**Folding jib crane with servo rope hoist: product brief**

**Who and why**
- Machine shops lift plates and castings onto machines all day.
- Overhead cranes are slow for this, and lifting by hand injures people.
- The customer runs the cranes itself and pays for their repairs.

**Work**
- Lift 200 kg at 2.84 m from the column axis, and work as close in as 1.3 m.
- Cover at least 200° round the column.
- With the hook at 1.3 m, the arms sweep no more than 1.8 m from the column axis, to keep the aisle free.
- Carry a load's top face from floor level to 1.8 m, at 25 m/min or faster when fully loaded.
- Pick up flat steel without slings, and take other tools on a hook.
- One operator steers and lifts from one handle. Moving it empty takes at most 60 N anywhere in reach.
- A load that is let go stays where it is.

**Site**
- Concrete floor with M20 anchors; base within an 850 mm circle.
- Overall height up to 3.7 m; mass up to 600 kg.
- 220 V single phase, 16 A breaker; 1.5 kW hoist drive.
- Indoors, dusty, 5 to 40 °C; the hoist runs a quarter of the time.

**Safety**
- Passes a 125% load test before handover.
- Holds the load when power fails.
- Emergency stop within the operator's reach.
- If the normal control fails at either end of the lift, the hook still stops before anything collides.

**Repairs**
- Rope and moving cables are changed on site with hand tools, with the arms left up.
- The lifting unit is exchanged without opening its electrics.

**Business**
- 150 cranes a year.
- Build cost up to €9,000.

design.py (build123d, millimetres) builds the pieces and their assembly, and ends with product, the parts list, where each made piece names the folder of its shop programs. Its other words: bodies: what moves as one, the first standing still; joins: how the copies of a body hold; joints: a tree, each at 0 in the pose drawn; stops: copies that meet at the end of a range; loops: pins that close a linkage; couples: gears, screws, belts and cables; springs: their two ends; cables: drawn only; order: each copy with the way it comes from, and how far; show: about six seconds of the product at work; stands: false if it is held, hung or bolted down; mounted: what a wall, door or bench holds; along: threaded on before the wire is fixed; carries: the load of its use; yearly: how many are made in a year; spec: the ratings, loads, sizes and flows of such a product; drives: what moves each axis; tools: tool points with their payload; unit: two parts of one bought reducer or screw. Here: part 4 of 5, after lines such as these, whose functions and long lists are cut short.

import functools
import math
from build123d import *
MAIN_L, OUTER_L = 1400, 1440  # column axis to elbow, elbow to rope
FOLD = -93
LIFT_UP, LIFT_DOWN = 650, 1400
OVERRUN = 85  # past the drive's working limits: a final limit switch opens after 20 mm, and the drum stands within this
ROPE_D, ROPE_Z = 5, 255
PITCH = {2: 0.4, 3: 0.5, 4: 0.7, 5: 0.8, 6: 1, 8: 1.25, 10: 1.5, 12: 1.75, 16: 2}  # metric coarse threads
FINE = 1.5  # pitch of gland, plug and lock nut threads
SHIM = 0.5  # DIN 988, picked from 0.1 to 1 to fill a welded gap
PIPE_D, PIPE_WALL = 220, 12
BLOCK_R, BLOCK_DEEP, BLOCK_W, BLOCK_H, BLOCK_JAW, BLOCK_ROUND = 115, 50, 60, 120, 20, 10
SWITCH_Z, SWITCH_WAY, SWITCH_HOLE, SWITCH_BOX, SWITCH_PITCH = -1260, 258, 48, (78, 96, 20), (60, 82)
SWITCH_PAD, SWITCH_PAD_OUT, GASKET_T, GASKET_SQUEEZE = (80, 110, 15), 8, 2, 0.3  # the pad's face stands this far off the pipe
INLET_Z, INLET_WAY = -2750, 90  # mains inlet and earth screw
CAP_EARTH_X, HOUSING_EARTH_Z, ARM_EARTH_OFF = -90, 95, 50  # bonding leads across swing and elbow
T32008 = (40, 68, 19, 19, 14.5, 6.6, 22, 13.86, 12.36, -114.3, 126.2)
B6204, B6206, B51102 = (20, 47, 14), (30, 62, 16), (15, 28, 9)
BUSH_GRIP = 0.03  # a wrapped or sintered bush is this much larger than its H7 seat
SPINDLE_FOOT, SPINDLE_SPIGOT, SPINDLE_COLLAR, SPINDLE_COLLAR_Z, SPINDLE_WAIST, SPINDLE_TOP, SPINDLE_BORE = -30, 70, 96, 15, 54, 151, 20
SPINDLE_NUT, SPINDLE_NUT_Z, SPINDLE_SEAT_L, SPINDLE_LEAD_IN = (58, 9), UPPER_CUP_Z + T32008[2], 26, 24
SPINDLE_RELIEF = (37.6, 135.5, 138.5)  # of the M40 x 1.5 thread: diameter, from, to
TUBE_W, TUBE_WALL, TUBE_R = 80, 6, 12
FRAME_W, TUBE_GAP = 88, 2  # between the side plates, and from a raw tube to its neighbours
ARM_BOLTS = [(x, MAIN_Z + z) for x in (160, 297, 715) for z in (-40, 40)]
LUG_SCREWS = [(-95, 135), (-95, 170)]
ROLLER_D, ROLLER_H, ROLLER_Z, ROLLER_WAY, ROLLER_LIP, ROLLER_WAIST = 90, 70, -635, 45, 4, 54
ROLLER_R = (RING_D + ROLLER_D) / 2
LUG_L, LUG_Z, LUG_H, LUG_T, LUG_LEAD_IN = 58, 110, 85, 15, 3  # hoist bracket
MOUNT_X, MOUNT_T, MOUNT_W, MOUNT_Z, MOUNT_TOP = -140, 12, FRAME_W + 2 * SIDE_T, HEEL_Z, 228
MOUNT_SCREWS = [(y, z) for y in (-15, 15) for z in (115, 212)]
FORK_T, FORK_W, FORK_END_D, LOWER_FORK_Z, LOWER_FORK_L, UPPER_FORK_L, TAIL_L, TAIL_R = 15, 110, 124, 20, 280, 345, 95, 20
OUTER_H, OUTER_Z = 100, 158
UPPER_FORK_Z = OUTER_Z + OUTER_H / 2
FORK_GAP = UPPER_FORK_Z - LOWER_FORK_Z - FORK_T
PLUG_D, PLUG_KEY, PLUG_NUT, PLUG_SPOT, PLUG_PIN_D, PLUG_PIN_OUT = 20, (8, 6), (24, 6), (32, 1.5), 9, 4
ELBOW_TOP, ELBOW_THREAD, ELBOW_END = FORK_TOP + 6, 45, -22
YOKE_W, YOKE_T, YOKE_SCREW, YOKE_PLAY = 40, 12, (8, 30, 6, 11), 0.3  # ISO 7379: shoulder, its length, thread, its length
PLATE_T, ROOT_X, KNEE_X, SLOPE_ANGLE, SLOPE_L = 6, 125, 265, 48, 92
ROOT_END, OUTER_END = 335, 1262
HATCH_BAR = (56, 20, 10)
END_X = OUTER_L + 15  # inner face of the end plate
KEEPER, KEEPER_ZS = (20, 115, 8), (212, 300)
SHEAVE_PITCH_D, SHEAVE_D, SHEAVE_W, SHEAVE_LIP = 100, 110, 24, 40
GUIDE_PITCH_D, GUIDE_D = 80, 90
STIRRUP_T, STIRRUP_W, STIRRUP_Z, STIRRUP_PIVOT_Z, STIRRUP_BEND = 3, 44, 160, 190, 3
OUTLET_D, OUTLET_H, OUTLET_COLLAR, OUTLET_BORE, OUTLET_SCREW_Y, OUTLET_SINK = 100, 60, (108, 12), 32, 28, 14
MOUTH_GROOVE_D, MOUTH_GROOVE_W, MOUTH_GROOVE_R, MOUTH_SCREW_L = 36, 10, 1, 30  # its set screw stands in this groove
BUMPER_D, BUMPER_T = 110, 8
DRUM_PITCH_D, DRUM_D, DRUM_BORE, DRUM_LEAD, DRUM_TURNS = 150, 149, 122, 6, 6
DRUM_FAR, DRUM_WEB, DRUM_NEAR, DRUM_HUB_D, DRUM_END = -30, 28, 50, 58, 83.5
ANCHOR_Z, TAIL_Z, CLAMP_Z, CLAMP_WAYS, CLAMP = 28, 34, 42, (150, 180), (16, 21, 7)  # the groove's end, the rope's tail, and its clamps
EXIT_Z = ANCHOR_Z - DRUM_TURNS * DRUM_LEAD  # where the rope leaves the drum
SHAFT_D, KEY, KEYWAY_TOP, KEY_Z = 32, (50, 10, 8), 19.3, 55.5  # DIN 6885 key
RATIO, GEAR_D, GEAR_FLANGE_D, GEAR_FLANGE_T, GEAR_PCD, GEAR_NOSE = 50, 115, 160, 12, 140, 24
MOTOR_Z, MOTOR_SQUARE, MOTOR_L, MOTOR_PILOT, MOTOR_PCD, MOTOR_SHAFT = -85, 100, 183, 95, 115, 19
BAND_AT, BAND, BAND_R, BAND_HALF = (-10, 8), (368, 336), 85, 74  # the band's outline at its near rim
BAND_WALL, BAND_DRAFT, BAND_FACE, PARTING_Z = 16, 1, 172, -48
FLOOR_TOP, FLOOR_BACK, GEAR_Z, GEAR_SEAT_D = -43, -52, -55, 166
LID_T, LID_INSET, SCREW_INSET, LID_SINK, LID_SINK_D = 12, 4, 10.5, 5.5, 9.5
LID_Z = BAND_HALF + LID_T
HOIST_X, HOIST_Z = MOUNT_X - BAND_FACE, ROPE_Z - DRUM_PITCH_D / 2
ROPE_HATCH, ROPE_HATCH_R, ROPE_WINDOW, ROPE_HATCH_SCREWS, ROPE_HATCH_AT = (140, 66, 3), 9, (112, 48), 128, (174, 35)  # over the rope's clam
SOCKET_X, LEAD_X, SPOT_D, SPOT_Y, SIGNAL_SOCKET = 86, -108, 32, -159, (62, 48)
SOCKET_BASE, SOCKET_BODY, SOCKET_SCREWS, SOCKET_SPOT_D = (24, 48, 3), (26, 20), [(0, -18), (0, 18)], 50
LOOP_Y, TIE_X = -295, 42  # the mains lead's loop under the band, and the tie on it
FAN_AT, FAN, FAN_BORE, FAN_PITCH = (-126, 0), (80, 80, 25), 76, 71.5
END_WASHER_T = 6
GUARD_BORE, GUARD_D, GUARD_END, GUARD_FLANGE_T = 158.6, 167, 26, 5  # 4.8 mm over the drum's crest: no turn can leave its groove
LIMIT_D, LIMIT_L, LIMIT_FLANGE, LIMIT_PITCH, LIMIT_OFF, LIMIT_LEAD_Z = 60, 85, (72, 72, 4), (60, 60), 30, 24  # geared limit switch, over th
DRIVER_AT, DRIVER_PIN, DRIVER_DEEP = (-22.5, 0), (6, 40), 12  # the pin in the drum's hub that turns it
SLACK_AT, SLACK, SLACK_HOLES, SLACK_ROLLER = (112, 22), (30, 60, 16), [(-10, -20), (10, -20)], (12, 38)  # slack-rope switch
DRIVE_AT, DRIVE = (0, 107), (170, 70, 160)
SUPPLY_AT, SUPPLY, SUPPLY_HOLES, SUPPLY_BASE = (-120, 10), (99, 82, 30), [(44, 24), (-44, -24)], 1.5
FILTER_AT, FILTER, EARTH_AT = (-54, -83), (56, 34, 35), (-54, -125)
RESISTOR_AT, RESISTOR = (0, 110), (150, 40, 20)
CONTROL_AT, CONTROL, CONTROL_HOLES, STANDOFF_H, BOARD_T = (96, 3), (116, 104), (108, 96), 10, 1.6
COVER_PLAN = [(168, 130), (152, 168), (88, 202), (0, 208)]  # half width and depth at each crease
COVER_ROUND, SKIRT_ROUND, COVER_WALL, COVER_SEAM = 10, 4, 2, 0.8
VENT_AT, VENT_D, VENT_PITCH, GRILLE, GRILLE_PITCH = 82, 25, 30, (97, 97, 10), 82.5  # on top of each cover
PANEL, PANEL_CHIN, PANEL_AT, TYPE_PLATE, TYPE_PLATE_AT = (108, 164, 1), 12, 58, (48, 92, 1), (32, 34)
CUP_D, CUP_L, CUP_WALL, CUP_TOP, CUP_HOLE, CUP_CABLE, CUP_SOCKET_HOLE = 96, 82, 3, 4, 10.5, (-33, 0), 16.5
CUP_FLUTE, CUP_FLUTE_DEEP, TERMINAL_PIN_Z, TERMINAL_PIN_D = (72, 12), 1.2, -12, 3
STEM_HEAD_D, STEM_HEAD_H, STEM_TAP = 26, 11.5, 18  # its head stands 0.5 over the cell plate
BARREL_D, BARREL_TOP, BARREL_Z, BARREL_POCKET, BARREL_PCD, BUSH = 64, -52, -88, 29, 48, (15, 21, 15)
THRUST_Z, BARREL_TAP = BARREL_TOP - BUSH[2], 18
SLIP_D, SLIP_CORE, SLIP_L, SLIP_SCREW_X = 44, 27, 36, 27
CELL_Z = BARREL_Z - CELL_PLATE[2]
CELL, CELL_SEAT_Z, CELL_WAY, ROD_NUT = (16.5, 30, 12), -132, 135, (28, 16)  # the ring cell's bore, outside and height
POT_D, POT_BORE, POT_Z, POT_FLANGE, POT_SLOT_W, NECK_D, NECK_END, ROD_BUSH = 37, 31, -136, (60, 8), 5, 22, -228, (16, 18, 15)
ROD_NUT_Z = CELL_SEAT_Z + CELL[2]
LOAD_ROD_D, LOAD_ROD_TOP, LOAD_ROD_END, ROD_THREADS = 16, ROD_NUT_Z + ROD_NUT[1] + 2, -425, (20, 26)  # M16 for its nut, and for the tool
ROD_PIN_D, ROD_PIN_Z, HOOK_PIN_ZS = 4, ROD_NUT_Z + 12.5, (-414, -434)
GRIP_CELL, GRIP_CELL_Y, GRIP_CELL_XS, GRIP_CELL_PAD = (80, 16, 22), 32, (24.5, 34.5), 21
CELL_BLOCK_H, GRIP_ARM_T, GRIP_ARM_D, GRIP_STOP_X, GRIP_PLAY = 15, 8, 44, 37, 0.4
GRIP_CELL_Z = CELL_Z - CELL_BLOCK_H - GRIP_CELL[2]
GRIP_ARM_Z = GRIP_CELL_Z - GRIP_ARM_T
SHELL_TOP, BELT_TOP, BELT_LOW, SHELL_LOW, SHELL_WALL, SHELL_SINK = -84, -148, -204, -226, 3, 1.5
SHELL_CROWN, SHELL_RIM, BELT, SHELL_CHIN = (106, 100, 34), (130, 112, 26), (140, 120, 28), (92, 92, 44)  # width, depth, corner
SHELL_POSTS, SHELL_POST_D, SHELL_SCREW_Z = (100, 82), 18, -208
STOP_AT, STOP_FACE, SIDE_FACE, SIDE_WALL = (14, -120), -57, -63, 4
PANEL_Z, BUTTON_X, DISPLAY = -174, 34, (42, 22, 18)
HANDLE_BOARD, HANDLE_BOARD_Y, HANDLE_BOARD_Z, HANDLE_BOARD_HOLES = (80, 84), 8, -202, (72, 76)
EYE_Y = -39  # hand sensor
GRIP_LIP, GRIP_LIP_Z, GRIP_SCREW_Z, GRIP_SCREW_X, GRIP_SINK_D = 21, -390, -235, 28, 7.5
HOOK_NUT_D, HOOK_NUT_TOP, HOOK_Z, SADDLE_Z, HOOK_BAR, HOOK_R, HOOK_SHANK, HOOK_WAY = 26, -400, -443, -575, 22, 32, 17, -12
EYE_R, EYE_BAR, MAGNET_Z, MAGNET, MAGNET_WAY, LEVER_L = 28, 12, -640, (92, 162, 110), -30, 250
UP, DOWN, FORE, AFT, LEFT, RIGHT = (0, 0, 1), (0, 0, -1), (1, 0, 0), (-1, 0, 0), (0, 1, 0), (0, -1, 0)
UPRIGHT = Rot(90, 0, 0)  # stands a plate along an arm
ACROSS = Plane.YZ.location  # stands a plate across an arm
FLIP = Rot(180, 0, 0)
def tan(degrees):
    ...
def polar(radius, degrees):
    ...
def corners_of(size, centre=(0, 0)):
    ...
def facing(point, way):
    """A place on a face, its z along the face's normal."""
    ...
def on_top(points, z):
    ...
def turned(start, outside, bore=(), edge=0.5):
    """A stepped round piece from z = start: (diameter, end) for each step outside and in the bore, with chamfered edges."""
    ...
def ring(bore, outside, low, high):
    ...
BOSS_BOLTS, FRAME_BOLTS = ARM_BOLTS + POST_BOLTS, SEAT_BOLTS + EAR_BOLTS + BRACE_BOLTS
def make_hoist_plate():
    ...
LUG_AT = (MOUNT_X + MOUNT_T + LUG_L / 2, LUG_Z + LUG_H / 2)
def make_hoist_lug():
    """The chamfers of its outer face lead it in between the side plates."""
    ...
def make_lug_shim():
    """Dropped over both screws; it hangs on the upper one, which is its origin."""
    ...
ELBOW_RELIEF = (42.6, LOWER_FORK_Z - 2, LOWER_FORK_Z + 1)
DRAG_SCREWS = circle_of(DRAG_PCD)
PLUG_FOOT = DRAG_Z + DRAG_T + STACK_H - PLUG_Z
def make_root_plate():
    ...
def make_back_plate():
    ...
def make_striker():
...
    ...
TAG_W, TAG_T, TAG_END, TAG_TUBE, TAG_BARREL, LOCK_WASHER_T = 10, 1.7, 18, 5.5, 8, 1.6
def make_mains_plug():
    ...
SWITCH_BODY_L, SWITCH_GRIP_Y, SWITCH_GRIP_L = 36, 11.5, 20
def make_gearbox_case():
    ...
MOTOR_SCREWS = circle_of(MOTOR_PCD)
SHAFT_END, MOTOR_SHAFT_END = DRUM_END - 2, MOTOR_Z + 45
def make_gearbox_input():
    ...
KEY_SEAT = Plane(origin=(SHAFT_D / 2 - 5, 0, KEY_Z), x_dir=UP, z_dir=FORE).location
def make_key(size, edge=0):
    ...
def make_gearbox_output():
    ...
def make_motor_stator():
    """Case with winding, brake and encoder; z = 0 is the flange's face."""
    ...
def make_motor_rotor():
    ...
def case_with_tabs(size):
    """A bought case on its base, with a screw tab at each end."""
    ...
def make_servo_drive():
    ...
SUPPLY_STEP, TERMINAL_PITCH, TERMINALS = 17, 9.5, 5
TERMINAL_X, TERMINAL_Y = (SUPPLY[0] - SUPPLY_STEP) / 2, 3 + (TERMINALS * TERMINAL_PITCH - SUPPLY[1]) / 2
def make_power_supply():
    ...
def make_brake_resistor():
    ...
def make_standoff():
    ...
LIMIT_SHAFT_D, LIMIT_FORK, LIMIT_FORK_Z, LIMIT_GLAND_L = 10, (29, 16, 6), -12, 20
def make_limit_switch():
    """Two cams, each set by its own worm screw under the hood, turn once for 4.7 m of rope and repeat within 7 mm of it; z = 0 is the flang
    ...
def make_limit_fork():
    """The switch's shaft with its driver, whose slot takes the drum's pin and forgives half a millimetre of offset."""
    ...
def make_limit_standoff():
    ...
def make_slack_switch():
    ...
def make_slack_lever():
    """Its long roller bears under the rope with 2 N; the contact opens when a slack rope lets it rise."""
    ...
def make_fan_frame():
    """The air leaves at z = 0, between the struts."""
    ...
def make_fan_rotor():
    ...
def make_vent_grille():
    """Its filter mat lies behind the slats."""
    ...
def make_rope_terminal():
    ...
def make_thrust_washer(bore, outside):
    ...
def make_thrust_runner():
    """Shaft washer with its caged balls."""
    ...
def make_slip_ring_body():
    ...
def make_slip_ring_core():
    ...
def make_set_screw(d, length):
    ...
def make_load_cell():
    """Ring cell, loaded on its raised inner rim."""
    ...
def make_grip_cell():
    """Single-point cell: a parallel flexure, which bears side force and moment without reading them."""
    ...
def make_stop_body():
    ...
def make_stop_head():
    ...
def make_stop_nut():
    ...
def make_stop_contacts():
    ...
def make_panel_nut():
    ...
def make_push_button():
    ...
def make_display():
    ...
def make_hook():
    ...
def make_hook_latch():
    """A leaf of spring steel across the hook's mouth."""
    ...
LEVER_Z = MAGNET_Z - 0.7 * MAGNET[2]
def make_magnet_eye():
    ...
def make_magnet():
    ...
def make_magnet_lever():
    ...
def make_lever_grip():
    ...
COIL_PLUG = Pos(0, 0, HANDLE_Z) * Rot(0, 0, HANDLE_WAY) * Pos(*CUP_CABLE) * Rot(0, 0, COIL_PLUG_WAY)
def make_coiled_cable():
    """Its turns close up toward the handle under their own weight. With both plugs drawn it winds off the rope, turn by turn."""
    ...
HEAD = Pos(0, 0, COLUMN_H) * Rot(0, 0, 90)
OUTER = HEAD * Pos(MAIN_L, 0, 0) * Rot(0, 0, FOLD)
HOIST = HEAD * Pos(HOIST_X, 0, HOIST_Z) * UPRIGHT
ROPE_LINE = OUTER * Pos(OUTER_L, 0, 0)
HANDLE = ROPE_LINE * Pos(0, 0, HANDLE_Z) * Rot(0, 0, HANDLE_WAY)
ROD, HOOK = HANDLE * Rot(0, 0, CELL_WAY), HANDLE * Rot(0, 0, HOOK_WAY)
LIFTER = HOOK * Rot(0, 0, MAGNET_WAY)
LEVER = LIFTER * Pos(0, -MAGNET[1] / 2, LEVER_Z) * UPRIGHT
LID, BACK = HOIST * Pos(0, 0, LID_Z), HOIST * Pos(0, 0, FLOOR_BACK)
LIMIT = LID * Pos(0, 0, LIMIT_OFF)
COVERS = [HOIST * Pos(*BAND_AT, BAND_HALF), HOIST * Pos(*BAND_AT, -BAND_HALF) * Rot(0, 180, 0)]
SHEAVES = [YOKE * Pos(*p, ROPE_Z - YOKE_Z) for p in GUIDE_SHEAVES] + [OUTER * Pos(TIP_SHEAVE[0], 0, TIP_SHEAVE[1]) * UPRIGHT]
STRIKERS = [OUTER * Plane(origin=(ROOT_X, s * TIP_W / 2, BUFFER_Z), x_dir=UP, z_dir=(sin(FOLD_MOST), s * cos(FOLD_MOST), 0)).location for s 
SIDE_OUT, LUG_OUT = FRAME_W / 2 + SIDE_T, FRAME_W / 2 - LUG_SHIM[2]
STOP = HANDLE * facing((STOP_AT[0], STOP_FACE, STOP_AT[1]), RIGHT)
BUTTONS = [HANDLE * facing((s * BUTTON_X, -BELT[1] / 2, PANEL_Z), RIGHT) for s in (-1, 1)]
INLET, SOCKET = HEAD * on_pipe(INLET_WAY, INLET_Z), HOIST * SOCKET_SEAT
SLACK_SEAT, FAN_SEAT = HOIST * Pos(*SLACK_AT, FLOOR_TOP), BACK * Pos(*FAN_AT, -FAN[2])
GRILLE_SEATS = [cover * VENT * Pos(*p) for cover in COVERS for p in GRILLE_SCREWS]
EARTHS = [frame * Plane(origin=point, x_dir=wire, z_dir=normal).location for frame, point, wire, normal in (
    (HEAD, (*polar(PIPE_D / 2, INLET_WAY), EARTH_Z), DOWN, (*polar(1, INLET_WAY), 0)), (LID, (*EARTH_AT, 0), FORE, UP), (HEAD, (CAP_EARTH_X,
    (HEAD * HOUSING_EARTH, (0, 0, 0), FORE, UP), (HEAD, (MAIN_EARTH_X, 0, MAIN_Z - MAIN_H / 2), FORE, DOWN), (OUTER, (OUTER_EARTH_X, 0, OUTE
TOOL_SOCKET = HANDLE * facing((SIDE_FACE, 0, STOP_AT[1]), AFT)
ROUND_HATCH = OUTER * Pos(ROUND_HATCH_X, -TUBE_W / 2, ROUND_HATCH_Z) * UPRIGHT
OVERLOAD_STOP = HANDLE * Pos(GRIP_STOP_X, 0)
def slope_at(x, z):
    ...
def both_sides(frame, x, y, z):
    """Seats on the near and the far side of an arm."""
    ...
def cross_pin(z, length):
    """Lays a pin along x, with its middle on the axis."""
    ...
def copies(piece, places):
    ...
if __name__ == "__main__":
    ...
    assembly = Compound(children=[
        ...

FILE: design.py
        *copies(make_root_plate(), [OUTER * Pos(0, y, 0) * UPRIGHT for y in (-TUBE_W / 2, TIP_W / 2)]),  # Root plate
        OUTER * Pos(ROOT_X, 0, UPPER_FORK_Z - FORK_GAP / 2) * ACROSS * make_back_plate(),  # Back plate-1
        *copies(make_striker(), STRIKERS),  # Striker
        *copies(make_slope_plate(), [slope_at(KNEE_X, LOWER_FORK_Z + FORK_T), slope_at(OUTER_END + 5, OUTER_Z - OUTER_H / 2)]),  # Slope plate
        *copies(make_cheek(), [OUTER * Pos(0, y, 0) * UPRIGHT for y in (-TUBE_W / 2, TIP_W / 2)]),  # Cheek
        OUTER * Pos(END_X, 0, END_MID) * ACROSS * make_end_plate(),  # End plate-1
        OUTER * Pos(END_X - KEEPER[2], 0, KEEPER_MID) * ACROSS * make_rope_keeper(),  # Rope keeper-1
        *copies(make_button_screw(6, 14), [OUTER * facing((END_X + PLATE_T, 0, z), FORE) for z in KEEPER_ZS]),  # Keeper screw
        ROUND_HATCH * make_round_hatch(),  # Round hatch-1
        ROUND_HATCH * Pos(0, 0, -TUBE_WALL - HATCH_BAR[2]) * make_hatch_bar(),  # Hatch bar-1
        ROUND_HATCH * Pos(0, 0, PLATE_T) * make_hex_bolt(10, 25),  # Round hatch screw-1
        *copies(make_guide_sheave(), SHEAVES[:2]),  # Guide sheave
        SHEAVES[2] * make_tip_sheave(),  # Tip sheave-1
        *copies(make_inner_ring(B6204), [p * Pos(0, 0, -B6204[2] / 2) for p in SHEAVES]),  # Sheave bearing inner
        *copies(make_outer_ring(B6204), [p * Pos(0, 0, -B6204[2] / 2) for p in SHEAVES]),  # Sheave bearing outer
        *copies(make_bore_circlip(SHEAVE_CLIP[0], 1.75, 6.4, 4.4, 7.3, 2.5), [p * Pos(0, 0, -B6204[2] / 2 - 1.75) for p in SHEAVES]),  # Sheave circlip
        *copies(make_sheave_post(), [p * Pos(0, 0, -SHEAVE_POST_H) for p in SHEAVES[:2]]),  # Sheave post
        *copies(ring(13, 24, 0, 2.5), [p * Pos(0, 0, B6204[2] / 2) for p in SHEAVES[:2]]),  # Post washer
        *copies(make_cap_screw(12, 35), [p * Pos(0, 0, B6204[2] / 2 + 2.5) for p in SHEAVES[:2]]),  # Post screw
        SHEAVES[2] * Pos(0, 0, TIP_W / 2) * make_sheave_axle(),  # Sheave axle-1
        *copies(make_axle_spacer(), [SHEAVES[2] * Pos(0, 0, z) for z in (B6204[2] / 2, SHIM - TUBE_W / 2)]),  # Axle spacer
        *copies(ring(20.1, 28, 0, SHIM), [SHEAVES[2] * Pos(0, 0, z) for z in (TUBE_W / 2 - SHIM, -TUBE_W / 2)]),  # Axle shim
        SHEAVES[2] * Pos(0, 0, -TIP_W / 2) * FLIP * ring(17, 30, 0, 3),  # Axle washer-1
        SHEAVES[2] * Pos(0, 0, -TIP_W / 2 - 3) * FLIP * make_nut(16, 14.8, 4.8),  # Axle nut-1
        ROPE_LINE * Pos(0, 0, STIRRUP_Z) * make_stirrup(),  # Stirrup-1
        *copies(make_button_screw(8, 20), both_sides(ROPE_LINE, 0, STIRRUP_SPAN / 2 + STIRRUP_T, STIRRUP_PIVOT_Z)),  # Stirrup screw
        *copies(make_nut(8, 6.8, 2.4), [p * FLIP for p in both_sides(ROPE_LINE, 0, TUBE_W / 2, STIRRUP_PIVOT_Z)]),  # Stirrup nut
        ROPE_LINE * Pos(0, 0, STIRRUP_Z - OUTLET_H) * make_outlet(),  # Outlet-1
        ROPE_LINE * Pos(0, 0, STIRRUP_Z - OUTLET_H) * make_bell_mouth(),  # Bell mouth-1
        ROPE_LINE * Pos(0, 0, STIRRUP_Z - OUTLET_H) * MOUTH_SCREW * Pos(0, 0, MOUTH_SCREW_L - (OUTLET_D - MOUTH_GROOVE_D) / 2) * make_set_screw(8, MOUTH_SCREW_L),  # Mouth screw-1
        ROPE_LINE * Pos(0, 0, STIRRUP_Z - OUTLET_H - BUMPER_T) * make_bumper(),  # Bumper-1
        *copies(make_cap_screw(6, 60), [ROPE_LINE * Pos(*p, STIRRUP_Z - OUTLET_H + OUTLET_SINK) * FLIP for p in OUTLET_SCREWS]),  # Outlet screw
        *copies(make_nut(6, 5.2, 1.8), [ROPE_LINE * p for p in on_top(OUTLET_SCREWS, STIRRUP_Z + STIRRUP_T)]),  # Outlet nut
        ROPE_LINE * make_coiled_cable(),  # Coiled cable-1
        HEAD * Pos(MOUNT_X, 0, (MOUNT_Z + MOUNT_TOP) / 2) * ACROSS * make_hoist_plate(),  # Hoist plate-1
        *copies(make_hoist_lug(), [HEAD * Plane(origin=(LUG_AT[0], s * (LUG_OUT - LUG_T), LUG_AT[1]), x_dir=FORE, z_dir=(0, s, 0)).location for s in (-1, 1)]),  # Hoist lug
        *copies(make_lug_shim(), [HEAD * Pos(LUG_SCREWS[1][0], y, LUG_SCREWS[1][1]) * UPRIGHT for y in (-LUG_OUT, FRAME_W / 2)]),  # Lug shim
        *copies(make_hex_bolt(12, 25), [p for x, z in LUG_SCREWS for p in both_sides(HEAD, x, SIDE_OUT, z)]),  # Lug screw
        *copies(make_cap_screw(8, 25), [HEAD * facing((MOUNT_X + MOUNT_T, y, z), FORE) for y, z in MOUNT_SCREWS]),  # Mount screw
        HOIST * make_hoist_frame(),  # Hoist frame-1
        HOIST * ROPE_HATCH_SEAT.location * make_rope_hatch(),  # Rope hatch-1
        *copies(make_button_screw(5, 12), [HOIST * ROPE_HATCH_SEAT.location * p for p in on_top(ROPE_HATCH_HOLES, ROPE_HATCH[2])]),  # Rope hatch screw
        HOIST * Pos(0, 0, BAND_HALF) * make_hoist_lid(),  # Hoist lid-1
        *copies(make_cap_screw(5, 20), [LID * Pos(*p, -LID_SINK) for p in LID_SCREWS]),  # Lid screw
        *copies(make_dowel(6, 20), [HOIST * Pos(*p, BAND_HALF - 11) for p in LID_DOWELS]),  # Lid dowel
        HOIST * make_gearbox_case(),  # Gearbox case-1
        HOIST * make_gearbox_input(),  # Gearbox input-1
        HOIST * make_gearbox_output(),  # Gearbox output-1
        *copies(make_cap_screw(8, 25), [HOIST * Pos(*p, GEAR_Z - GEAR_FLANGE_T) * FLIP for p in GEAR_SCREWS]),  # Gearbox screw
        HOIST * Pos(0, 0, MOTOR_Z) * make_motor_stator(),  # Motor stator-1
        HOIST * Pos(0, 0, MOTOR_Z) * make_motor_rotor(),  # Motor rotor-1
        *copies(make_cap_screw(8, 25), [HOIST * Pos(*p, MOTOR_Z - 10) * FLIP for p in MOTOR_SCREWS]),  # Motor screw
        HOIST * KEY_SEAT * make_key(KEY, 0.5),  # Drum key-1
        HOIST * make_drum(),  # Drum-1
        *copies(make_rope_clamp(), [HOIST * on_drum(way) for way in CLAMP_WAYS]),  # Rope clamp
        *copies(make_cap_screw(6, 16), [HOIST * on_drum(way) * Pos(0, 0, CLAMP[2]) for way in CLAMP_WAYS]),  # Clamp screw
        HOIST * Pos(0, 0, DRUM_END) * make_drum_washer(),  # Drum washer-1
        HOIST * Pos(*DRIVER_AT, DRUM_END - DRIVER_DEEP) * make_dowel(*DRIVER_PIN),  # Driver pin-1
        HOIST * Pos(0, 0, DRUM_END + END_WASHER_T) * make_cap_screw(12, 30),  # Drum screw-1
        HOIST * make_drum_guard(),  # Drum guard-1
        *copies(make_button_screw(5, 14), [HOIST * p for p in on_top(GUARD_SCREWS, FLOOR_TOP + GUARD_FLANGE_T)]),  # Guard screw
        *copies(make_limit_standoff(), [LID * Pos(*p) for p in corners_of(LIMIT_PITCH)]),  # Limit standoff
        LIMIT * make_limit_switch(),  # Limit switch-1
        LIMIT * make_limit_fork(),  # Limit fork-1
        *copies(make_cap_screw(4, 12), [LIMIT * p for p in on_top(corners_of(LIMIT_PITCH), LIMIT_FLANGE[2])]),  # Limit screw
        SLACK_SEAT * make_slack_switch(),  # Slack switch-1
        SLACK_SEAT * make_slack_lever(),  # Slack lever-1
        *copies(make_cap_screw(4, 25), [SLACK_SEAT * p for p in on_top(SLACK_HOLES, SLACK[2])]),  # Slack switch screw
        FAN_SEAT * make_fan_frame(),  # Fan frame-1
        FAN_SEAT * make_fan_rotor(),  # Fan rotor-1
        *copies(make_cap_screw(4, 35), [BACK * Pos(*p, -FAN[2]) * FLIP for p in FAN_SCREWS]),  # Fan screw
        LID * Pos(*DRIVE_AT) * make_servo_drive(),  # Servo drive-1
        LID * Pos(*SUPPLY_AT) * Rot(0, 0, -90) * make_power_supply(),  # Power supply-1
        *copies(make_cap_screw(3, 8), [LID * p for p in on_top(SUPPLY_SCREWS, SUPPLY_BASE)]),  # Supply screw
        LID * Pos(*FILTER_AT) * case_with_tabs(FILTER),  # Mains filter-1
        BACK * Pos(*RESISTOR_AT) * FLIP * make_brake_resistor(),  # Brake resistor-1
        *copies(make_cap_screw(4, 12), [LID * Pos(*p, 2) for p in CASE_SCREWS] + [BACK * Pos(*p, -2) * FLIP for p in tabs_of(RESISTOR_AT, RESISTOR)]),  # Case screw
        *copies(make_standoff(), [LID * Pos(*p) for p in corners_of(CONTROL_HOLES, CONTROL_AT)]),  # Standoff
        LID * Pos(*CONTROL_AT, STANDOFF_H) * make_control_board(),  # Control board-1
        *copies(make_cap_screw(3, 6), [LID * Pos(*p, STANDOFF_H + BOARD_T) for p in corners_of(CONTROL_HOLES, CONTROL_AT)]),  # Board screw
        SOCKET * make_mains_socket(),  # Mains socket-1
        *copies(make_button_screw(4, 12), [SOCKET * p for p in on_top(SOCKET_SCREWS, SOCKET_BASE[2])]),  # Socket screw
        SOCKET * Pos(0, 0, SOCKET_BODY[1]) * make_mains_plug(),  # Mains plug-1
        HOIST * Plane(origin=(TIE_X, LOOP_Y, 0), x_dir=RIGHT, z_dir=FORE).location * make_cable_tie(),  # Cable tie-1
        HOIST * facing((LEAD_X, SPOT_Y, 0), RIGHT) * make_gland(20, 24, 28, 9, 8),  # Mains gland-1
        *copies(make_hoist_cover(), COVERS),  # Hoist cover
        *copies(make_button_screw(5, 12), [cover * p for cover in COVERS for p in COVER_HOLES]),  # Cover screw
        *copies(make_vent_grille(), [cover * VENT for cover in COVERS]),  # Vent grille
        *copies(make_button_screw(4, 16), [p * Pos(0, 0, GRILLE[2]) for p in GRILLE_SEATS]),  # Grille screw
        *copies(make_nut(4, 3.2), [p * Pos(0, 0, -COVER_WALL) * FLIP for p in GRILLE_SEATS]),  # Grille nut
        COVERS[0] * on_facet(*COVER_FLANKS[:2], AFT, PANEL_AT) * make_cover_panel(),  # Cover panel-1
        COVERS[0] * on_facet(*COVER_PLAN[-2:], AFT, *TYPE_PLATE_AT) * make_type_plate(),  # Type plate-1
        HANDLE * make_rope_terminal(),  # Rope terminal-1
        HANDLE * make_nut(10, 5),  # Terminal nut-1
        HANDLE * make_swivel_cup(),  # Swivel cup-1
        HANDLE * Pos(*CUP_CABLE) * make_cup_socket(),  # Cup socket-1
        HANDLE * Pos(*CUP_CABLE) * make_thin_nut(16, 19, 2.8),  # Cup socket nut-1
        ROPE_LINE * COIL_PLUG * make_coil_plug(),  # Coil plug-1
        HANDLE * make_swivel_stem(),  # Swivel stem-1
        HANDLE * Pos(0, 0, THRUST_Z - B51102[2]) * make_thrust_runner(),  # Thrust washer-1
        HANDLE * Pos(0, 0, THRUST_Z) * FLIP * make_thrust_washer(B51102[0] + 1, B51102[1]),  # Thrust race-1
        HANDLE * Pos(0, 0, THRUST_Z) * turned(0, [(BUSH[1] + BUSH_GRIP, BUSH[2])], [(BUSH[0] + 0.03, BUSH[2])], 0.3),  # Swivel bush-1
        HANDLE * make_swivel_barrel(),  # Swivel barrel-1
        HANDLE * Pos(0, 0, BARREL_TOP) * make_slip_ring_body(),  # Slip ring body-1
        HANDLE * Pos(0, 0, BARREL_TOP) * make_slip_ring_core(),  # Slip ring core-1
        HANDLE * TERMINAL_PIN * Pos(0, 0, 0.5 - SLIP_CORE) * make_spring_pin(TERMINAL_PIN_D, SLIP_CORE - 1),  # Terminal pin-1
        *copies(make_cap_screw(3, 8), [HANDLE * Pos(*p, BARREL_TOP + 3) for p in SLIP_SCREWS]),  # Slip ring screw
        HANDLE * Pos(0, 0, CELL_Z) * make_cell_plate(),  # Cell plate-1
        *copies(make_cap_screw(6, 35), [HANDLE * Pos(*p, CELL_Z - POT_FLANGE[1]) * FLIP for p in BARREL_SCREWS]),  # Barrel screw
        ROD * make_cell_housing(),  # Cell housing-1
        *copies(make_wrapped_bush(ROD_BUSH), [ROD * Pos(0, 0, z) for z in (NECK_END, CELL_SEAT_Z - ROD_BUSH[2] - 1)]),  # Rod bush
        ROD * Pos(0, 0, CELL_SEAT_Z) * make_load_cell(),  # Load cell-1
        ROD * make_load_rod(),  # Load rod-1
        ROD * make_rod_nut(),  # Rod nut-1
        ROD * cross_pin(ROD_PIN_Z, POT_D - 2) * make_spring_pin(ROD_PIN_D, POT_D - 2),  # Rod pin-1
        HANDLE * Pos(-PAD_X_MID, GRIP_CELL_Y, CELL_Z - CELL_BLOCK_H) * make_cell_block(),  # Cell block-1
        HANDLE * Pos(0, GRIP_CELL_Y, GRIP_CELL_Z) * make_grip_cell(),  # Grip cell-1
        *copies(make_cap_screw(5, 45), [HANDLE * Pos(*p, GRIP_CELL_Z) * FLIP for p in FIXED_END]),  # Cell screw
        HANDLE * Pos(0, 0, GRIP_ARM_Z) * make_grip_arm(),  # Grip arm-1
        *copies(make_cap_screw(5, 20), [HANDLE * Pos(*p, GRIP_ARM_Z) * FLIP for p in LIVE_END]),  # Grip arm screw
        OVERLOAD_STOP * Pos(0, 0, BARREL_Z - 1) * shank(6, 65),  # Overload stud-1
        OVERLOAD_STOP * Pos(0, 0, CELL_Z) * FLIP * make_nut(6, 3),  # Stud nut-1
        *copies(make_nut(6, 5.2, 1.8), [OVERLOAD_STOP * Pos(0, 0, GRIP_CELL_Z + GRIP_PLAY), OVERLOAD_STOP * Pos(0, 0, GRIP_ARM_Z - GRIP_PLAY) * FLIP]),  # Overload nut
        HANDLE * make_grip_tube(),  # Grip tube-1
        HANDLE * make_grip(),  # Grip-1
        *copies(make_cap_screw(4, 16), [HANDLE * p for p in grip_screws(GRIP_SCREW_X)]),  # Grip screw
        HANDLE * make_upper_shell(),  # Upper shell-1
        HANDLE * make_handle_belt(),  # Handle belt-1
        HANDLE * make_lower_shell(),  # Lower shell-1
        *copies(make_cap_screw(4, 12), [HANDLE * Pos(*p, SHELL_TOP) for p in CROWN_SCREWS]),  # Crown screw
        *copies(ring(4, 5, -8, 0), [HANDLE * Pos(*p, BELT_TOP - SHELL_SINK) * FLIP for p in corners_of(SHELL_POSTS)]),  # Shell insert
        *copies(make_cap_screw(4, 65), [HANDLE * Pos(*p, SHELL_SCREW_Z) * FLIP for p in corners_of(SHELL_POSTS)]),  # Shell screw
        STOP * make_stop_body(),  # Stop button body-1
        STOP * make_stop_head(),  # Stop button head-1
        STOP * make_stop_contacts(),  # Stop button contacts-1
        STOP * Pos(0, 0, 2 - SHELL_WALL) * make_stop_nut(),  # Stop button nut-1
        TOOL_SOCKET * make_socket(12, 17, 12, 9, 14),  # Tool socket-1
        TOOL_SOCKET * Pos(0, 0, -SIDE_WALL) * make_panel_nut(),  # Tool socket nut-1
        *copies(make_push_button(), BUTTONS),  # Push button
        *copies(make_panel_nut(), [p * Pos(0, 0, -SHELL_WALL) for p in BUTTONS]),  # Button nut
        HANDLE * Pos(0, -BELT[1] / 2, PANEL_Z) * UPRIGHT * make_display(),  # Display-1
        HANDLE * Pos(0, EYE_Y, SHELL_LOW) * make_dowel(5, 14),  # Hand sensor-1
        HANDLE * Pos(0, HANDLE_BOARD_Y, HANDLE_BOARD_Z) * make_handle_board(),  # Handle board-1

        *copies(make_tapping_screw(), [HANDLE * Pos(*p, HANDLE_BOARD_Z + BOARD_T) for p in HANDLE_BOARD_SCREWS]),  # Handle board screw
        ROD * make_hook_nut(),  # Hook nut-1
        *copies(make_spring_pin(ROD_PIN_D, HOOK_NUT_D), [ROD * cross_pin(z, HOOK_NUT_D) for z in HOOK_PIN_ZS]),  # Hook pin
        HOOK * make_hook(),  # Hook-1
        HOOK * make_hook_latch(),  # Hook latch-1
        HOOK * make_magnet_eye(),  # Magnet eye-1
        LIFTER * Pos(0, 0, MAGNET_Z) * make_magnet(),  # Magnet-1
        LEVER * make_magnet_lever(),  # Magnet lever-1
        LEVER * facing((LEVER_L - 90, 0, 14), FORE) * make_lever_grip(),  # Lever grip-1
    ])


# ======== Product

YELLOW, ORANGE, BLACK = "#f2a900 paint", "#e8602c paint", "blackened steel"
S355, S235, C45, CRMO, ALU, POM = "structural steel S355", "mild steel S235", "steel C45", "alloy steel 42CrMo4", "aluminium 6061-T6", "acetal (POM)"
MADE = {
    **{name: (S235, YELLOW) for name in ("Base plate", "Gusset", "Switch pad", "Pivot cover", "Sleeve", "Hatch", "Round hatch")},
    **{name: (S355, YELLOW) for name in ("Column", "Column cap", "Pivot housing", "Side plate", "Boss", "Post", "Foot plate", "Hoist plate", "Hoist lug",
                                         "Main arm", "Elbow hub", "Lower fork", "Upper fork", "Outer arm", "Root plate", "Back plate", "Slope plate",
                                         "Cheek", "End plate", "Striker")},
    "Spindle": (CRMO, YELLOW), "Spindle liner": ("PA6", "white plastic"), "Switch gasket": ("rubber EPDM", "black rubber"),
    "Drag plate": (S355, "zinc steel"), "Drag lining": ("cork", "#6b4a2f plastic"),
    "Swing leaf": ("spring steel", BLACK), "Swing lining": ("cork", "#6b4a2f plastic"), "Rope hatch": ("aluminium 5052-H32", ORANGE),
    **{name: (CRMO, BLACK) for name in ("Roller", "Roller pin", "Elbow pin", "Sheave post", "Swivel stem")},
    **{name: (S235, "zinc steel") for name in ("Trunnion cap", "Stirrup", "End washer", "Drum washer", "Lug shim", "Rope clamp", "Rope keeper", "Hatch bar",
                                               "Cell plate", "Cell block", "Grip arm", "Grip tube")},
    **{name: (C45, "zinc steel") for name in ("Sheave axle", "Axle spacer", "Load rod", "Rod nut", "Hook nut", "Drag screw")},
    **{name: (C45, BLACK) for name in ("Seal ring", "Distance sleeve", "Drum", "Sheave yoke", "Tip sheave", "Guide sheave")}, "Bell mouth": (C45, "polished steel"),
    **{name: ("aluminium 5052-H32", "#e6e9ee paint") for name in ("Rating plate", "Cover panel", "Type plate")},
    "Roller ring": (S355, "steel"), "Stop block": (S235, "#b3261e paint"),
    "Outlet": ("PA6", "#a8483c plastic"), "Bumper": ("rubber NBR", "black rubber"), "Hoist frame": ("aluminium A356", ORANGE), "Hoist lid": (ALU, ORANGE),
    "Drum guard": ("PA12", "black plastic"), "Hoist cover": ("ABS V0", "#5f656f plastic"),
    "Control board": ("FR4", "green"), "Handle board": ("FR4", "green"), "Swivel cup": (ALU, "black paint"),
    **{name: ("aluminium 7075-T6", "aluminium") for name in ("Swivel barrel", "Cell housing")},
    "Grip": (POM, "#2b2e30 plastic"), "Upper shell": ("PA12", ORANGE), "Handle belt": ("PA12", "#222428 paint"), "Lower shell": ("PA12", ORANGE),
}
# Screws are class 8.8 unless named otherwise; those without a lock nut are set with medium thread-locker. Each axial thread that carries the load is also pinned.
STANDARD = {
    "Stop screw": "ISO4762 M10x35", "Switch screw": "ISO7380 M5x30", "Earth screw": "ISO4762 M6x16", "Pivot cover screw": "ISO7380 M5x10",
    "Trunnion screw": "ISO4017 M12x25", "Frame bolt": "ISO4017 M12x130", "Frame nut": "ISO7040 M12", "Roller screw": "ISO4017 M12x30",
    "Boss bolt": "ISO4017 M16x140 class 10.9", "Swing leaf screw": "ISO4762 M6x12",
    "Hatch screw": "ISO7380 M5x10", "Keeper screw": "ISO7380 M6x14", "Round hatch screw": "ISO4017 M10x25", "Post washer": "ISO7089 M12",
    "Post screw": "ISO4762 M12x35", "Axle washer": "ISO7089 M16", "Axle nut": "ISO7040 M16", "Stirrup screw": "ISO7380 M8x20",
    "Stirrup nut": "ISO7040 M8", "Outlet nut": "ISO7040 M6", "Elbow key": "ISO2338 8x16", "Rope hatch screw": "ISO7380 M5x12",
    "Outlet screw": "ISO4762 M6x60", "Lug screw": "ISO4017 M12x25", "Mount screw": "ISO4762 M8x25", "Lid screw": "ISO4762 M5x20", "Lid dowel": "ISO2338 6x20",
    "Gearbox screw": "ISO4762 M8x25", "Motor screw": "ISO4762 M8x25", "Clamp screw": "ISO4762 M6x16", "Drum screw": "ISO4762 M12x30",
    "Guard screw": "ISO7380 M5x14", "Driver pin": "ISO2338 6x40", "Limit screw": "ISO4762 M4x12", "Mouth screw": "ISO4026 M8x30",
    "Slack switch screw": "ISO4762 M4x25", "Fan screw": "ISO4762 M4x35", "Socket screw": "ISO7380 M4x12", "Grille screw": "ISO7380 M4x16", "Grille nut": "ISO4032 M4",
    "Case screw": "ISO4762 M4x12", "Board screw": "ISO4762 M3x6", "Supply screw": "ISO4762 M3x8",
    "Cover screw": "ISO7380 M5x12", "Terminal nut": "ISO4035 M10", "Slip ring screw": "ISO4762 M3x8",
    "Cell screw": "ISO4762 M5x45", "Grip arm screw": "ISO4762 M5x20", "Overload stud": "ROD M6x65", "Stud nut": "ISO4035 M6", "Overload nut": "ISO7040 M6",
    "Barrel screw": "ISO4762 M6x35", "Grip screw": "ISO4762 M4x16", "Crown screw": "ISO4762 M4x12", "Shell insert": "INSERT M4x8", "Shell screw": "ISO4762 M4x65",
    "Handle board screw": "TAPPING 2.9x9.5", "Sheave bearing inner": "BEARING 6204", "Sheave bearing outer": "BEARING 6204",
}


def thread(male, d, start, end, pitch=None, at=(0, 0)):
    return {"male": male, "d": d, "pitch": pitch or PITCH[d], "from": [*at, start], "to": [*at, end]}


def side_thread(male, d, start, end):
    return {"male": male, "d": d, "pitch": PITCH[d], "from": list(start), "to": list(end)}


def unit(name, material, finish, grams, *threads):
    return {"bought": name, "material": material, "finish": finish, "grams": grams, **({"threads": list(threads)} if threads else {})}


THREADS = {"Spindle": [thread(True, T32008[0], SPINDLE_TOP, SPINDLE_RELIEF[2], FINE)], "Elbow pin": [thread(True, ELBOW_THREAD, ELBOW_END, ELBOW_RELIEF[1], FINE)],
           "Sheave axle": [thread(True, 16, AXLE_END, AXLE_SHOULDER - 3)], "Swivel stem": [thread(False, 10, -CUP_TOP, -CUP_TOP - STEM_TAP)],
           "Drag screw": [thread(True, PLUG_D, PLUG_FOOT, PLUG_NUT[1], FINE)], "Upper fork": [thread(False, PLUG_D, FORK_T - PLUG_SPOT[1], 0, FINE, p) for p in DRAG_SCREWS],
           "Load rod": [thread(True, LOAD_ROD_D, LOAD_ROD_TOP, JOURNAL_TOP), thread(True, LOAD_ROD_D, LOAD_ROD_END, LOAD_ROD_END + ROD_THREADS[1])],
           "Rod nut": [thread(False, LOAD_ROD_D, ROD_NUT_TOP, ROD_NUT_Z)], "Hook nut": [thread(False, LOAD_ROD_D, HOOK_NUT_TOP, HOOK_Z)]}
RACE, NYLON, BRASS = ("bearing steel 100Cr6", "ground steel"), ("PA6", "black plastic"), ("brass", "nickel")
STAINLESS, SPRING_STEEL = ("stainless steel 304", "stainless steel"), ("spring steel", BLACK)
MAIN_SWITCH = "main switch 25 A 400 V, 2-pole, lockable, in a box with two cord grips"
GEARBOX = f"planetary gearbox 115, two stages, {RATIO}:1, 230 N m, sealed"
MOTOR = "AC servo motor 220 V 1.5 kW 3000 rpm, 100 flange, with absolute encoder and 24 V spring brake 8 N m"
SLIP_RING, STOP_BUTTON = "through-bore slip ring 15 x 44, 8 ways, 2 A", "emergency stop button 16 mm, 30 mm head, twist release, 2 NC"
BUTTON, LOAD_HOOK = "sealed metal push button M12, 1 NO, 24 V 1 A", "forged load hook 500 kg with latch, M16 shank drilled for a cross pin"
LIFTING_MAGNET, THRUST_BEARING = "permanent lifting magnet 300 kg with lever", "axial ball bearing 51102"
TOOL_CONNECTOR, FAN_UNIT = "panel connector M12, 4 pins, 30 V 2 A", "axial fan 80 x 80 x 25, 24 V 3 W, 80 m3/h"
LIMIT_SWITCH = "geared cam limit switch 10:1, two adjustable cams, 2 NC, positive opening, 24 V 1 A, with driver fork"
CUP_CONNECTOR = "panel socket M12, 8 pins, 30 V 2 A, rear mount, M16 x 1.5"
SLACK_SWITCH = "limit switch 30 x 60 x 16 with roller lever, 1 contact, 24 V 1 A"
UNITS = {
    "Main switch box": unit(MAIN_SWITCH, "ABS V0", "#b9b7a8 plastic", 230), "Main switch dial": unit(MAIN_SWITCH, "ABS V0", "#f5dc4b plastic", 20),
    "Main switch knob": unit(MAIN_SWITCH, "PA6", "#7a1512 plastic", 25),
    "Mains inlet": unit("round panel inlet M20, 2 poles and earth to its shell, with earth tail, 250 V 16 A", *BRASS, 45, thread(True, 20, 0, -10, FINE), thread(True, 20, 4, 22, FINE)),
    "Mains socket": unit("angled surface socket M20 with cable gland, 2 poles and earth to its shell, 250 V 16 A", *BRASS, 80,
                         thread(True, 20, SOCKET_BODY[1] + 4, SOCKET_BODY[1] + 22, FINE)),
    **{name: unit(f"round cable {kind}, 2 poles and earth, 250 V 16 A, with M20 coupling nut", *NYLON, 50, thread(False, 20, 8, 22, FINE))
       for name, kind in (("Mains coupler", "coupler"), ("Mains plug", "plug"))},
    "Earth lug": unit("bare ring terminal 6 mm2, M6", "copper, tinned", "tin", 2.1),
    "Earth lock washer": unit("spring lock washer M6, DIN 7980, square section, 6.1 x 9.9 x 1.6", "zinc steel", "zinc steel", 0.5),
    "Mains gland": unit("brass cable gland M20 x 1.5, cable 7 to 13 mm", *BRASS, 35, thread(True, 20, 0, -8, FINE)),
    **{name: unit("cable gland M16 x 1.5, cable 4.5 to 10 mm, nylon", *NYLON, 7, thread(True, 16, 0, -6, FINE)) for name in ("Signal gland", "Pivot gland")},
    "Signal socket": unit("panel socket M12, 8 pins, 30 V 2 A, mounting thread M16 x 1.5", *BRASS, 20, thread(True, 16, 0, -12, FINE), thread(False, 12, 4, -5, 1)),
    "Signal plug": unit("field-wired plug M12, 8 pins, 30 V 2 A", *NYLON, 25, thread(True, 12, 4, -4.5, 1)),
    "Cable tie": unit("cable tie 100 x 4.8, nylon", "PA6", "#c9c9b8 plastic", 0.8) | {"flexible": True},
    "Cup socket": unit(CUP_CONNECTOR, *BRASS, 16, thread(True, 16, -CUP_TOP, CUP_SOCKET_OUT, FINE), thread(False, 12, CUP_SOCKET_OUT, 0, 1)),
    "Cup socket nut": unit(CUP_CONNECTOR, *BRASS, 2.8, thread(False, 16, 0, 2.8, FINE)),
    "Coil plug": unit("angled plug M12, 8 pins, 30 V 2 A", *NYLON, 25, thread(True, 12, CUP_SOCKET_OUT, 0.5, 1)),
    **{f"{size} taper {part}": unit(f"taper roller bearing {name}", *RACE, grams) for size, name, weights in (
        ("Large", "32013, 65 x 100 x 23", (200, 430)), ("Small", "32008, 40 x 68 x 19", (89, 181)), ("Elbow", "30210, 50 x 90 x 21.75", (178, 362)))
       for part, grams in zip(("cup", "cone"), weights)},
    "Roller bearing inner": unit("ball bearing 6206-2RS, 30 x 62 x 16", *RACE, 70), "Roller bearing outer": unit("ball bearing 6206-2RS, 30 x 62 x 16", *RACE, 130),
    "Yoke bush": unit("wrapped bush 25 x 28 x 30, steel lined with PTFE", "steel", "bronze", 28),
    "Rod bush": unit("wrapped bush 16 x 18 x 15, steel lined with PTFE", "steel", "bronze", 6),
    "Yoke screw": unit("shoulder screw ISO 7379 8 x 30, M6", "steel", BLACK, 19, thread(True, YOKE_SCREW[2], -YOKE_SCREW[1], -YOKE_SCREW[1] - YOKE_SCREW[3])),
    "Drag spring": unit("eight disc springs DIN 2093 B 18, 18 x 9.2 x 0.7, laid alternately, 9.6 free", *SPRING_STEEL, 8) | {"flexible": True},
    "Drag nut": unit("hex lock nut M20 x 1.5, 24 across flats, 6 high", "steel", "zinc steel", 9, thread(False, PLUG_D, 0, PLUG_NUT[1], FINE)),
    **{name: unit(f"slotted spring pin ISO 8752 {size}, heavy duty", *SPRING_STEEL, grams)
       for name, size, grams in (("Terminal pin", "3 x 26", 0.9), ("Rod pin", "4 x 35", 2.1), ("Hook pin", "4 x 26", 1.5))},
    "Hub circlip": unit("bore circlip DIN 472 90 x 3, groove 93.5 x 3.15", *SPRING_STEEL, 35) | {"flexible": True},
    "Thrust washer": unit(THRUST_BEARING, *RACE, 15), "Thrust race": unit(THRUST_BEARING, *RACE, 9),
    "Swivel bush": unit("sintered bronze bush 15 x 21 x 15", "sintered bronze", "bronze", 17),
    "Lip seal": unit("rotary shaft seal 60 x 90 x 7, type A, nbr", "rubber NBR", "black rubber", 35),
    "Pivot seal": unit("rotary shaft seal 75 x 100 x 10, type A, nbr", "rubber NBR", "black rubber", 45),
    "Boss washer": unit("plain washer ISO 7089 M16, 17 x 30 x 3, 300 HV", "steel", "zinc steel", 11.3),
    "Boss nut": unit("nylon-insert lock nut ISO 7040 M16, class 10", "steel", "zinc steel", 38, thread(False, 16, 0, 14.8)),
    "Spindle nut": unit("self-locking slotted nut KM8, M40 x 1.5", "steel", BLACK, 85, thread(False, T32008[0], 0, SPINDLE_NUT[1], FINE)),
    "Elbow nut": unit("slotted lock nut KM9, M45 x 1.5", "steel", BLACK, 120, thread(False, ELBOW_THREAD, 0, 10, FINE)),
    "Roller circlip": unit("shaft circlip DIN 471 30 x 1.5, groove 28.6 x 1.6", *SPRING_STEEL, 3.2) | {"flexible": True},
    "Sheave circlip": unit("bore circlip DIN 472 47 x 1.75, groove 49.5 x 1.85", *SPRING_STEEL, 6.5) | {"flexible": True},
    "Yoke washer": unit("shim ring DIN 988 25 x 35 x 1", "steel", "steel", 3.7), "Axle shim": unit("shim ring DIN 988 20 x 28 x 0.5", "steel", "steel", 1.2),
    "Buffer": unit("rubber stop buffer 44 x 44 x 20 with M6 stud", "rubber NR", "black rubber", 70, thread(True, 6, 0, -8)),
    "Drum key": unit("parallel key DIN6885 A 10 x 8 x 50, steel C45", C45, "steel", 30),
    "Gearbox case": unit(GEARBOX, "steel", "dark grey paint", 6400, *[thread(False, 8, MOTOR_Z, MOTOR_Z + 16, at=p) for p in MOTOR_SCREWS]),
    "Gearbox input": unit(GEARBOX, "steel", "steel", 400), "Gearbox output": unit(GEARBOX, "steel", "steel", 850, thread(False, 12, SHAFT_END, SHAFT_END - 28)),
    "Motor stator": unit(MOTOR, "aluminium", "black paint", 4400), "Motor rotor": unit(MOTOR, "steel", "steel", 1500),
    "Servo drive": unit("servo drive 220 V 1.5 kW, 9 A, 27 A peak, two-channel safe torque off, relay outputs for no fault and brake release", "aluminium", "dark grey plastic", 1900),
    "Power supply": unit("enclosed power supply 24 V 50 W, 2.2 A, 99 x 82 x 30", "aluminium", "aluminium", 230),
    "Mains filter": unit("mains filter 250 V 16 A with fuse", "steel", "zinc steel", 180),
    "Brake resistor": unit("braking resistor 40 ohm 200 W, aluminium case, with thermal cut-out", "aluminium", "aluminium", 280),
    "Standoff": unit("male-female hexagon standoff M3 x 10 + 6, 5.5 across flats, brass", *BRASS, 2.2, thread(True, 3, -0.75, -6), thread(False, 3, STANDOFF_H, STANDOFF_H - 6)),
    "Limit switch": unit(LIMIT_SWITCH, "PA6-GF30", "grey plastic", 280), "Limit fork": unit(LIMIT_SWITCH, *STAINLESS, 40),
    "Limit standoff": unit("male-female hexagon standoff M4 x 30 + 8, 7 across flats, steel", "steel", "zinc steel", 9, thread(True, 4, 0, -8),
                           thread(False, 4, LIMIT_OFF, LIMIT_OFF - 10)),
    "Slack switch": unit(SLACK_SWITCH, "zinc", "dark grey paint", 110), "Slack lever": unit(SLACK_SWITCH, "steel", "zinc steel", 45),
    "Fan frame": unit(FAN_UNIT, "PBT-GF30", "black plastic", 55), "Fan rotor": unit(FAN_UNIT, "PBT-GF30", "black plastic", 35),
    "Vent grille": unit("filter grille for 92 mm fans, with mat", "ABS V0", "#5f656f plastic", 30),
    "Coiled cable": unit("coiled cable 8 x 0.34 mm2, polyurethane, 7 mm", "copper cores in polyurethane", "black rubber", 420),
    "Rope terminal": unit("swaged stud terminal M10 for 5 mm wire rope, drilled for a cross pin", "stainless steel 316", "stainless steel", 45, thread(True, 10, 8, -18)),
    "Slip ring body": unit(SLIP_RING, "aluminium", "black plastic", 90), "Slip ring core": unit(SLIP_RING, "aluminium", "aluminium", 40),
    "Load cell": unit("through-hole compression load cell 500 kg, 16.5 x 30 x 12, 2 mV/V", *STAINLESS, 40),
    "Grip cell": unit("single-point load cell 50 kg, 80 x 16 x 22, 2 mV/V", "aluminium", "aluminium", 55, *[thread(False, 5, 0, GRIP_CELL[2], at=(x, 0)) for x, _ in LIVE_END]),
    "Stop button body": unit(STOP_BUTTON, *NYLON, 5, thread(True, 16, -9.5, -0.5, 1)), "Stop button head": unit(STOP_BUTTON, "PA6", "red plastic", 6),
    "Stop button nut": unit(STOP_BUTTON, *NYLON, 1.5, thread(False, 16, -5.9, -2, 1)), "Stop button contacts": unit(STOP_BUTTON, "PA6", "grey plastic", 5),
    "Push button": unit(BUTTON, *STAINLESS, 6, thread(True, 12, 0, -12, 0.75)), "Button nut": unit(BUTTON, *BRASS, 1, thread(False, 12, 0, -3, 0.75)),
    "Tool socket": unit(TOOL_CONNECTOR, *BRASS, 14, thread(True, 12, 0, -10, 1)), "Tool socket nut": unit(TOOL_CONNECTOR, *BRASS, 1, thread(False, 12, 0, -3, 1)),
    "Display": unit("snap-in OLED display 42 x 22, 5 V, I2C", "PC", "#10161a plastic", 15),
    "Hand sensor": unit("diffuse light sensor 5 mm, 5 V", *STAINLESS, 3),
    "Hook": unit(LOAD_HOOK, "steel", "#d81f45 paint", 620, thread(True, 16, HOOK_Z, HOOK_Z + HOOK_SHANK)),
    "Hook latch": unit(LOAD_HOOK, "spring steel", "zinc steel", 7) | {"flexible": True},
    "Magnet eye": unit(LIFTING_MAGNET, "steel", "zinc steel", 270, thread(True, 16, MAGNET_Z, MAGNET_Z - 24)),
    "Magnet": unit(LIFTING_MAGNET, "steel", "#2d5fa0 paint", 9500, thread(False, 16, 0, -27),
                   side_thread(False, 12, (0, -MAGNET[1] / 2, LEVER_Z - MAGNET_Z), (0, 20 - MAGNET[1] / 2, LEVER_Z - MAGNET_Z))),
    "Magnet lever": unit(LIFTING_MAGNET, "steel", "chrome", 340, thread(True, 12, 0, -17), side_thread(True, 10, (LEVER_L - 90, 0, 14), (LEVER_L - 70, 0, 14))),
    "Lever grip": unit(LIFTING_MAGNET, "PVC", "black plastic", 30, thread(False, 10, 0, 24)),
}


def at(frame, *point):
    return [round(v, 3) for v in (frame * Pos(*point)).position]


def way(frame, direction):
    return [round(v, 6) for v in (frame * Pos(*direction)).position - frame.position]


def named(name, first, last=None):
    """Copies 1 to first, or first to last."""
    return [f"{name}-{k}" for k in (range(first, last + 1) if last else range(1, first + 1))]


def one(*names):
    return [f"{name}-1" for name in names]


def run(body, frame, radius, *corners):
    """A cable's points along straight runs joined by bends of this radius."""
    points = [Vector(c) for c in corners]
    ways = [(b - a).normalized() for a, b in zip(points, points[1:])]
    stations = [(points[0], ways[0])]
    for corner, before, after in zip(points[1:], ways, ways[1:]):
        lead = radius * tan(before.get_angle(after) / 2)
        middle = corner + (after - before).normalized() * (math.hypot(radius, lead) - radius)
        stations += [(corner - before * lead, before), (middle, (before + after).normalized()), (corner + after * lead, after)]
    stations.append((points[-1], ways[-1]))
    kept = [s for s, last in zip(stations, [None, *stations]) if not last or (s[0] - last[0]).length > 0.5]
    return [[body, at(frame, *p), way(frame, d)] for p, d in kept]


def arch(start, end, z):
    """Corners of a lead that rises from one terminal and comes down on another."""
    return start, (*start[:2], z), (*end[:2], z), end


def cable(d, *runs, finish="black rubber"):
    return {"d": d, "finish": finish, "through": [point for points in runs for point in points]}


def from_lug(body, k, bend, *corners):
    """A bonding lead's points from the barrel of an earth lug, through corners in the lug's own frame."""
    return run(body, EARTHS[k - 1], bend, (TAG_END, 0, TAG_TUBE / 2), *corners)


def backward(points):
    return [[body, point, [-v for v in direction]] for body, point, direction in reversed(points)]


def wrap(body, frame, radius, angles, rise=0, z=0):
    """Rope round a sheave or the drum; it rises along the axis by this much a turn."""
    turn = math.copysign(1, angles[-1] - angles[0])
    return [[body, at(frame, *polar(radius, a), z + rise * (a - angles[0]) / 360), way(frame, (*polar(turn, a + 90), turn * rise / (2 * math.pi * radius)))] for a in angles]


def put(names, frame=None, direction=UP, travel=40, **more):
    step = {"put": [names] if isinstance(names, str) else names, **more}
    return step | {"from": way(frame, direction), "travel": travel} if frame else step


def group(name, *steps):
    return {"group": name, "steps": list(steps)}


def pair(name, k=1):
    return [f"{name} inner-{k}", f"{name} outer-{k}"]


def earthing(k):
    """The steps that fit one earth screw."""
    return [put(f"{name}-{k}", EARTHS[k - 1], travel=20) for name in EARTH_PARTS]


def hinge(name, on, moves, frame, axis=UP, **more):
    return {"name": name, "type": "hinge", "on": on, "moves": moves, "at": at(frame, 0, 0, 0), "axis": way(frame, axis), **more}


# The swing ends where a roller meets a rounded edge of the stop block
EDGE = Vector(BLOCK_R + BLOCK_DEEP - BLOCK_ROUND, BLOCK_W / 2 - BLOCK_ROUND)
SWING = round(180 - ROLLER_WAY - math.degrees(math.atan2(EDGE.Y, EDGE.X) + math.acos(
    (ROLLER_R ** 2 + EDGE.length ** 2 - (ROLLER_D / 2 + BLOCK_ROUND) ** 2) / (2 * ROLLER_R * EDGE.length))) - 0.01, 2)
LIFT_RANGE = [-LIFT_UP - OVERRUN, LIFT_DOWN + OVERRUN]
BOLTS, BOSSES, ARM_BOSSES = len(FRAME_BOLTS), len(BOSS_BOLTS), len(ARM_BOLTS)
WHEELS = [*named("Guide sheave", 2), "Tip sheave-1"]
EARTH_PARTS = ("Earth lug", "Earth lock washer", "Earth screw")
CONTROL_TOP, HANDLE_TOP = LID_Z + STANDOFF_H + BOARD_T, HANDLE_BOARD_Z + BOARD_T
# Connectors of the two boards, from each board's middle
CONTROL_PLUGS = {"supply": (-38, -42), "fan": (-4, -43), "slack": (10, -43), "limits": (28, -43), "brake": (49, -22), "handle": (49, 8), "drive": (8, 43)}
HANDLE_PLUGS = {"line": (-33, -8), "load": (-31, 22), "grip": (31, 22), "panel": (2, -37), "stop": (29, -24), "tool": (-22, -31)}


def control_plug(name, shift=0):
    return CONTROL_AT[0] + CONTROL_PLUGS[name][0] + shift, CONTROL_AT[1] + CONTROL_PLUGS[name][1], CONTROL_TOP


def handle_plug(name, shift=0):
    return HANDLE_PLUGS[name][0] + shift, HANDLE_BOARD_Y + HANDLE_PLUGS[name][1], HANDLE_TOP


def supply_terminal(k):
    return SUPPLY_AT[0] + TERMINAL_Y + (k - 2) * TERMINAL_PITCH, SUPPLY_AT[1] - TERMINAL_X, LID_Z + SUPPLY[2] - 10.5


FILTER_TOP, DRIVE_END = LID_Z + FILTER[2], DRIVE[0] / 2
LOOP_LOW = at(HEAD, MAIN_L - 130, -190, -200)
SIGNAL_Z, SOCKET_Z = HOIST_Z + SIGNAL_SOCKET[0], HOIST_Z + SPOT_Y - SOCKET_BODY[1] / 2 - 1  # heights of the two cables that reach the hoist
LIMIT_LEAD = (LIMIT_D / 2 + LIMIT_GLAND_L, 0, LID_Z + LIMIT_OFF + LIMIT_LEAD_Z)
SWITCH_BACK = polar(PIPE_D / 2 + SWITCH_PAD_OUT + GASKET_T - GASKET_SQUEEZE - SWITCH_BODY_L - SWITCH_GRIP_L, SWITCH_WAY)
BOND_DROP, EARTH_GREEN = ARM_EARTH_OFF - 15, "#9cc520 plastic"  # beside plug and gland, the elbow's bonding lead turns down into the loop

# Electrics
#   220 V, 10 A single phase, from a 16 A breaker: inlet at the column's foot > main switch > up the column and the lined spindle > outside the hoist to the
#     surface socket under it > plug and lead > fused filter. From the filter to the servo drive (1.5 kW, 27 A peak to the motor over 4 x 1.5 mm2) and to the
#     24 V supply. With that socket unscrewed and both plugs drawn, the hoist comes off closed.
#   Earth: the inlet's tail to the column; a slack 4 mm2 lead from the cap to the pivot housing, whose bare flats reach side plates and bosses; another in a
#     black sleeve along the elbow's loop; the supply cable's core to the hoist frame, and a lead from the filter to the lid.
#   24 V, 2.2 A from the supply to the control board: brake 0.8 A, fan 0.13 A, relays 0.06 A, and 0.15 A to the handle.
#   5 V on each board from its own switching regulator.
#   Motor and encoder: to the servo drive, which also keeps the working limits. Braking resistor: to the drive.
#   Board to drive: RS-485, run, the slack-rope switch (which blocks lowering), two torque-off channels, and the drive's no-fault and brake-release contacts.
#   Handle: 8-core cables, plugged at the hoist, at the elbow, under the outer arm and on the swivel's cup, then the slip ring: 24 V, ground, RS-485 (biased on the
#     control board), stop chain and two stop channels. Load cell, grip cell, hand sensor, display, buttons and the tool socket's two inputs go to the handle board.
#     Its plugs differ by their ways: line 8, panel 9, tool 6, stop button 5; only the two cells share one of 4, with the same pin-out.
#   Stop chain: fuse > both contacts of the limit switch > the stop button's two contacts > two force-guided relays > the drive's no-fault contact > a transistor
#     that a monostable holds on only while the processor pulses it, at least every 20 ms. Each relay breaks one torque-off channel, and both break run signal and
#     brake: torque is off 20 ms after the chain opens, and the brake closes 25 ms later through its suppressor. From full speed the rope runs on 35 mm upward,
#     or 58 mm downward with the rated load. A relay that has stuck shows at its normally closed contact, and bars the next start.
#   Brake: behind both relays, its transistor needs a second pulse train and the drive's brake-release contact, which closes only while the motor holds torque.
#   Heat: about 200 W at a quarter duty. The fan draws 33 m3/h in at the near cover's grille, over the drive, through lid and drum, and out past motor and resistor:
#     with the walls that is 14 W/K, and warms the air by 14 K.
CABLES = [
    # One rope, 5 mm, rotation-resistant, 16 kN; listed as a free length and the turns on the drum
    cable(ROPE_D, run("head", HOIST, 0, (0, DRUM_PITCH_D / 2, EXIT_Z), (BAND_FACE + 30, DRUM_PITCH_D / 2, EXIT_Z)),
          wrap("yoke", SHEAVES[0], GUIDE_PITCH_D / 2, (90 - FOLD / 2, 90, 90 + FOLD / 2)), wrap("outer", SHEAVES[2], SHEAVE_PITCH_D / 2, (92, 45, 0)),
          [["hanger", at(HANDLE, 0, 0, 60), list(DOWN)]], finish="zinc steel"),
    cable(ROPE_D, wrap("drum", HOIST, DRUM_PITCH_D / 2, range(90, 91 + 360 * DRUM_TURNS, 30), DRUM_LEAD, EXIT_Z),
          wrap("drum", HOIST, DRUM_PITCH_D / 2, (CLAMP_WAYS[0] - 15, *CLAMP_WAYS, CLAMP_WAYS[1] + 15), z=TAIL_Z), finish="zinc steel"),
    cable(8.5, run("frame", HEAD, 30, (*polar(PIPE_D / 2 - 22, INLET_WAY), INLET_Z), (0, 0, INLET_Z), (0, 0, SWITCH_Z - SWITCH_GRIP_Y), (*SWITCH_BACK, SWITCH_Z - SWITCH_GRIP_Y))),
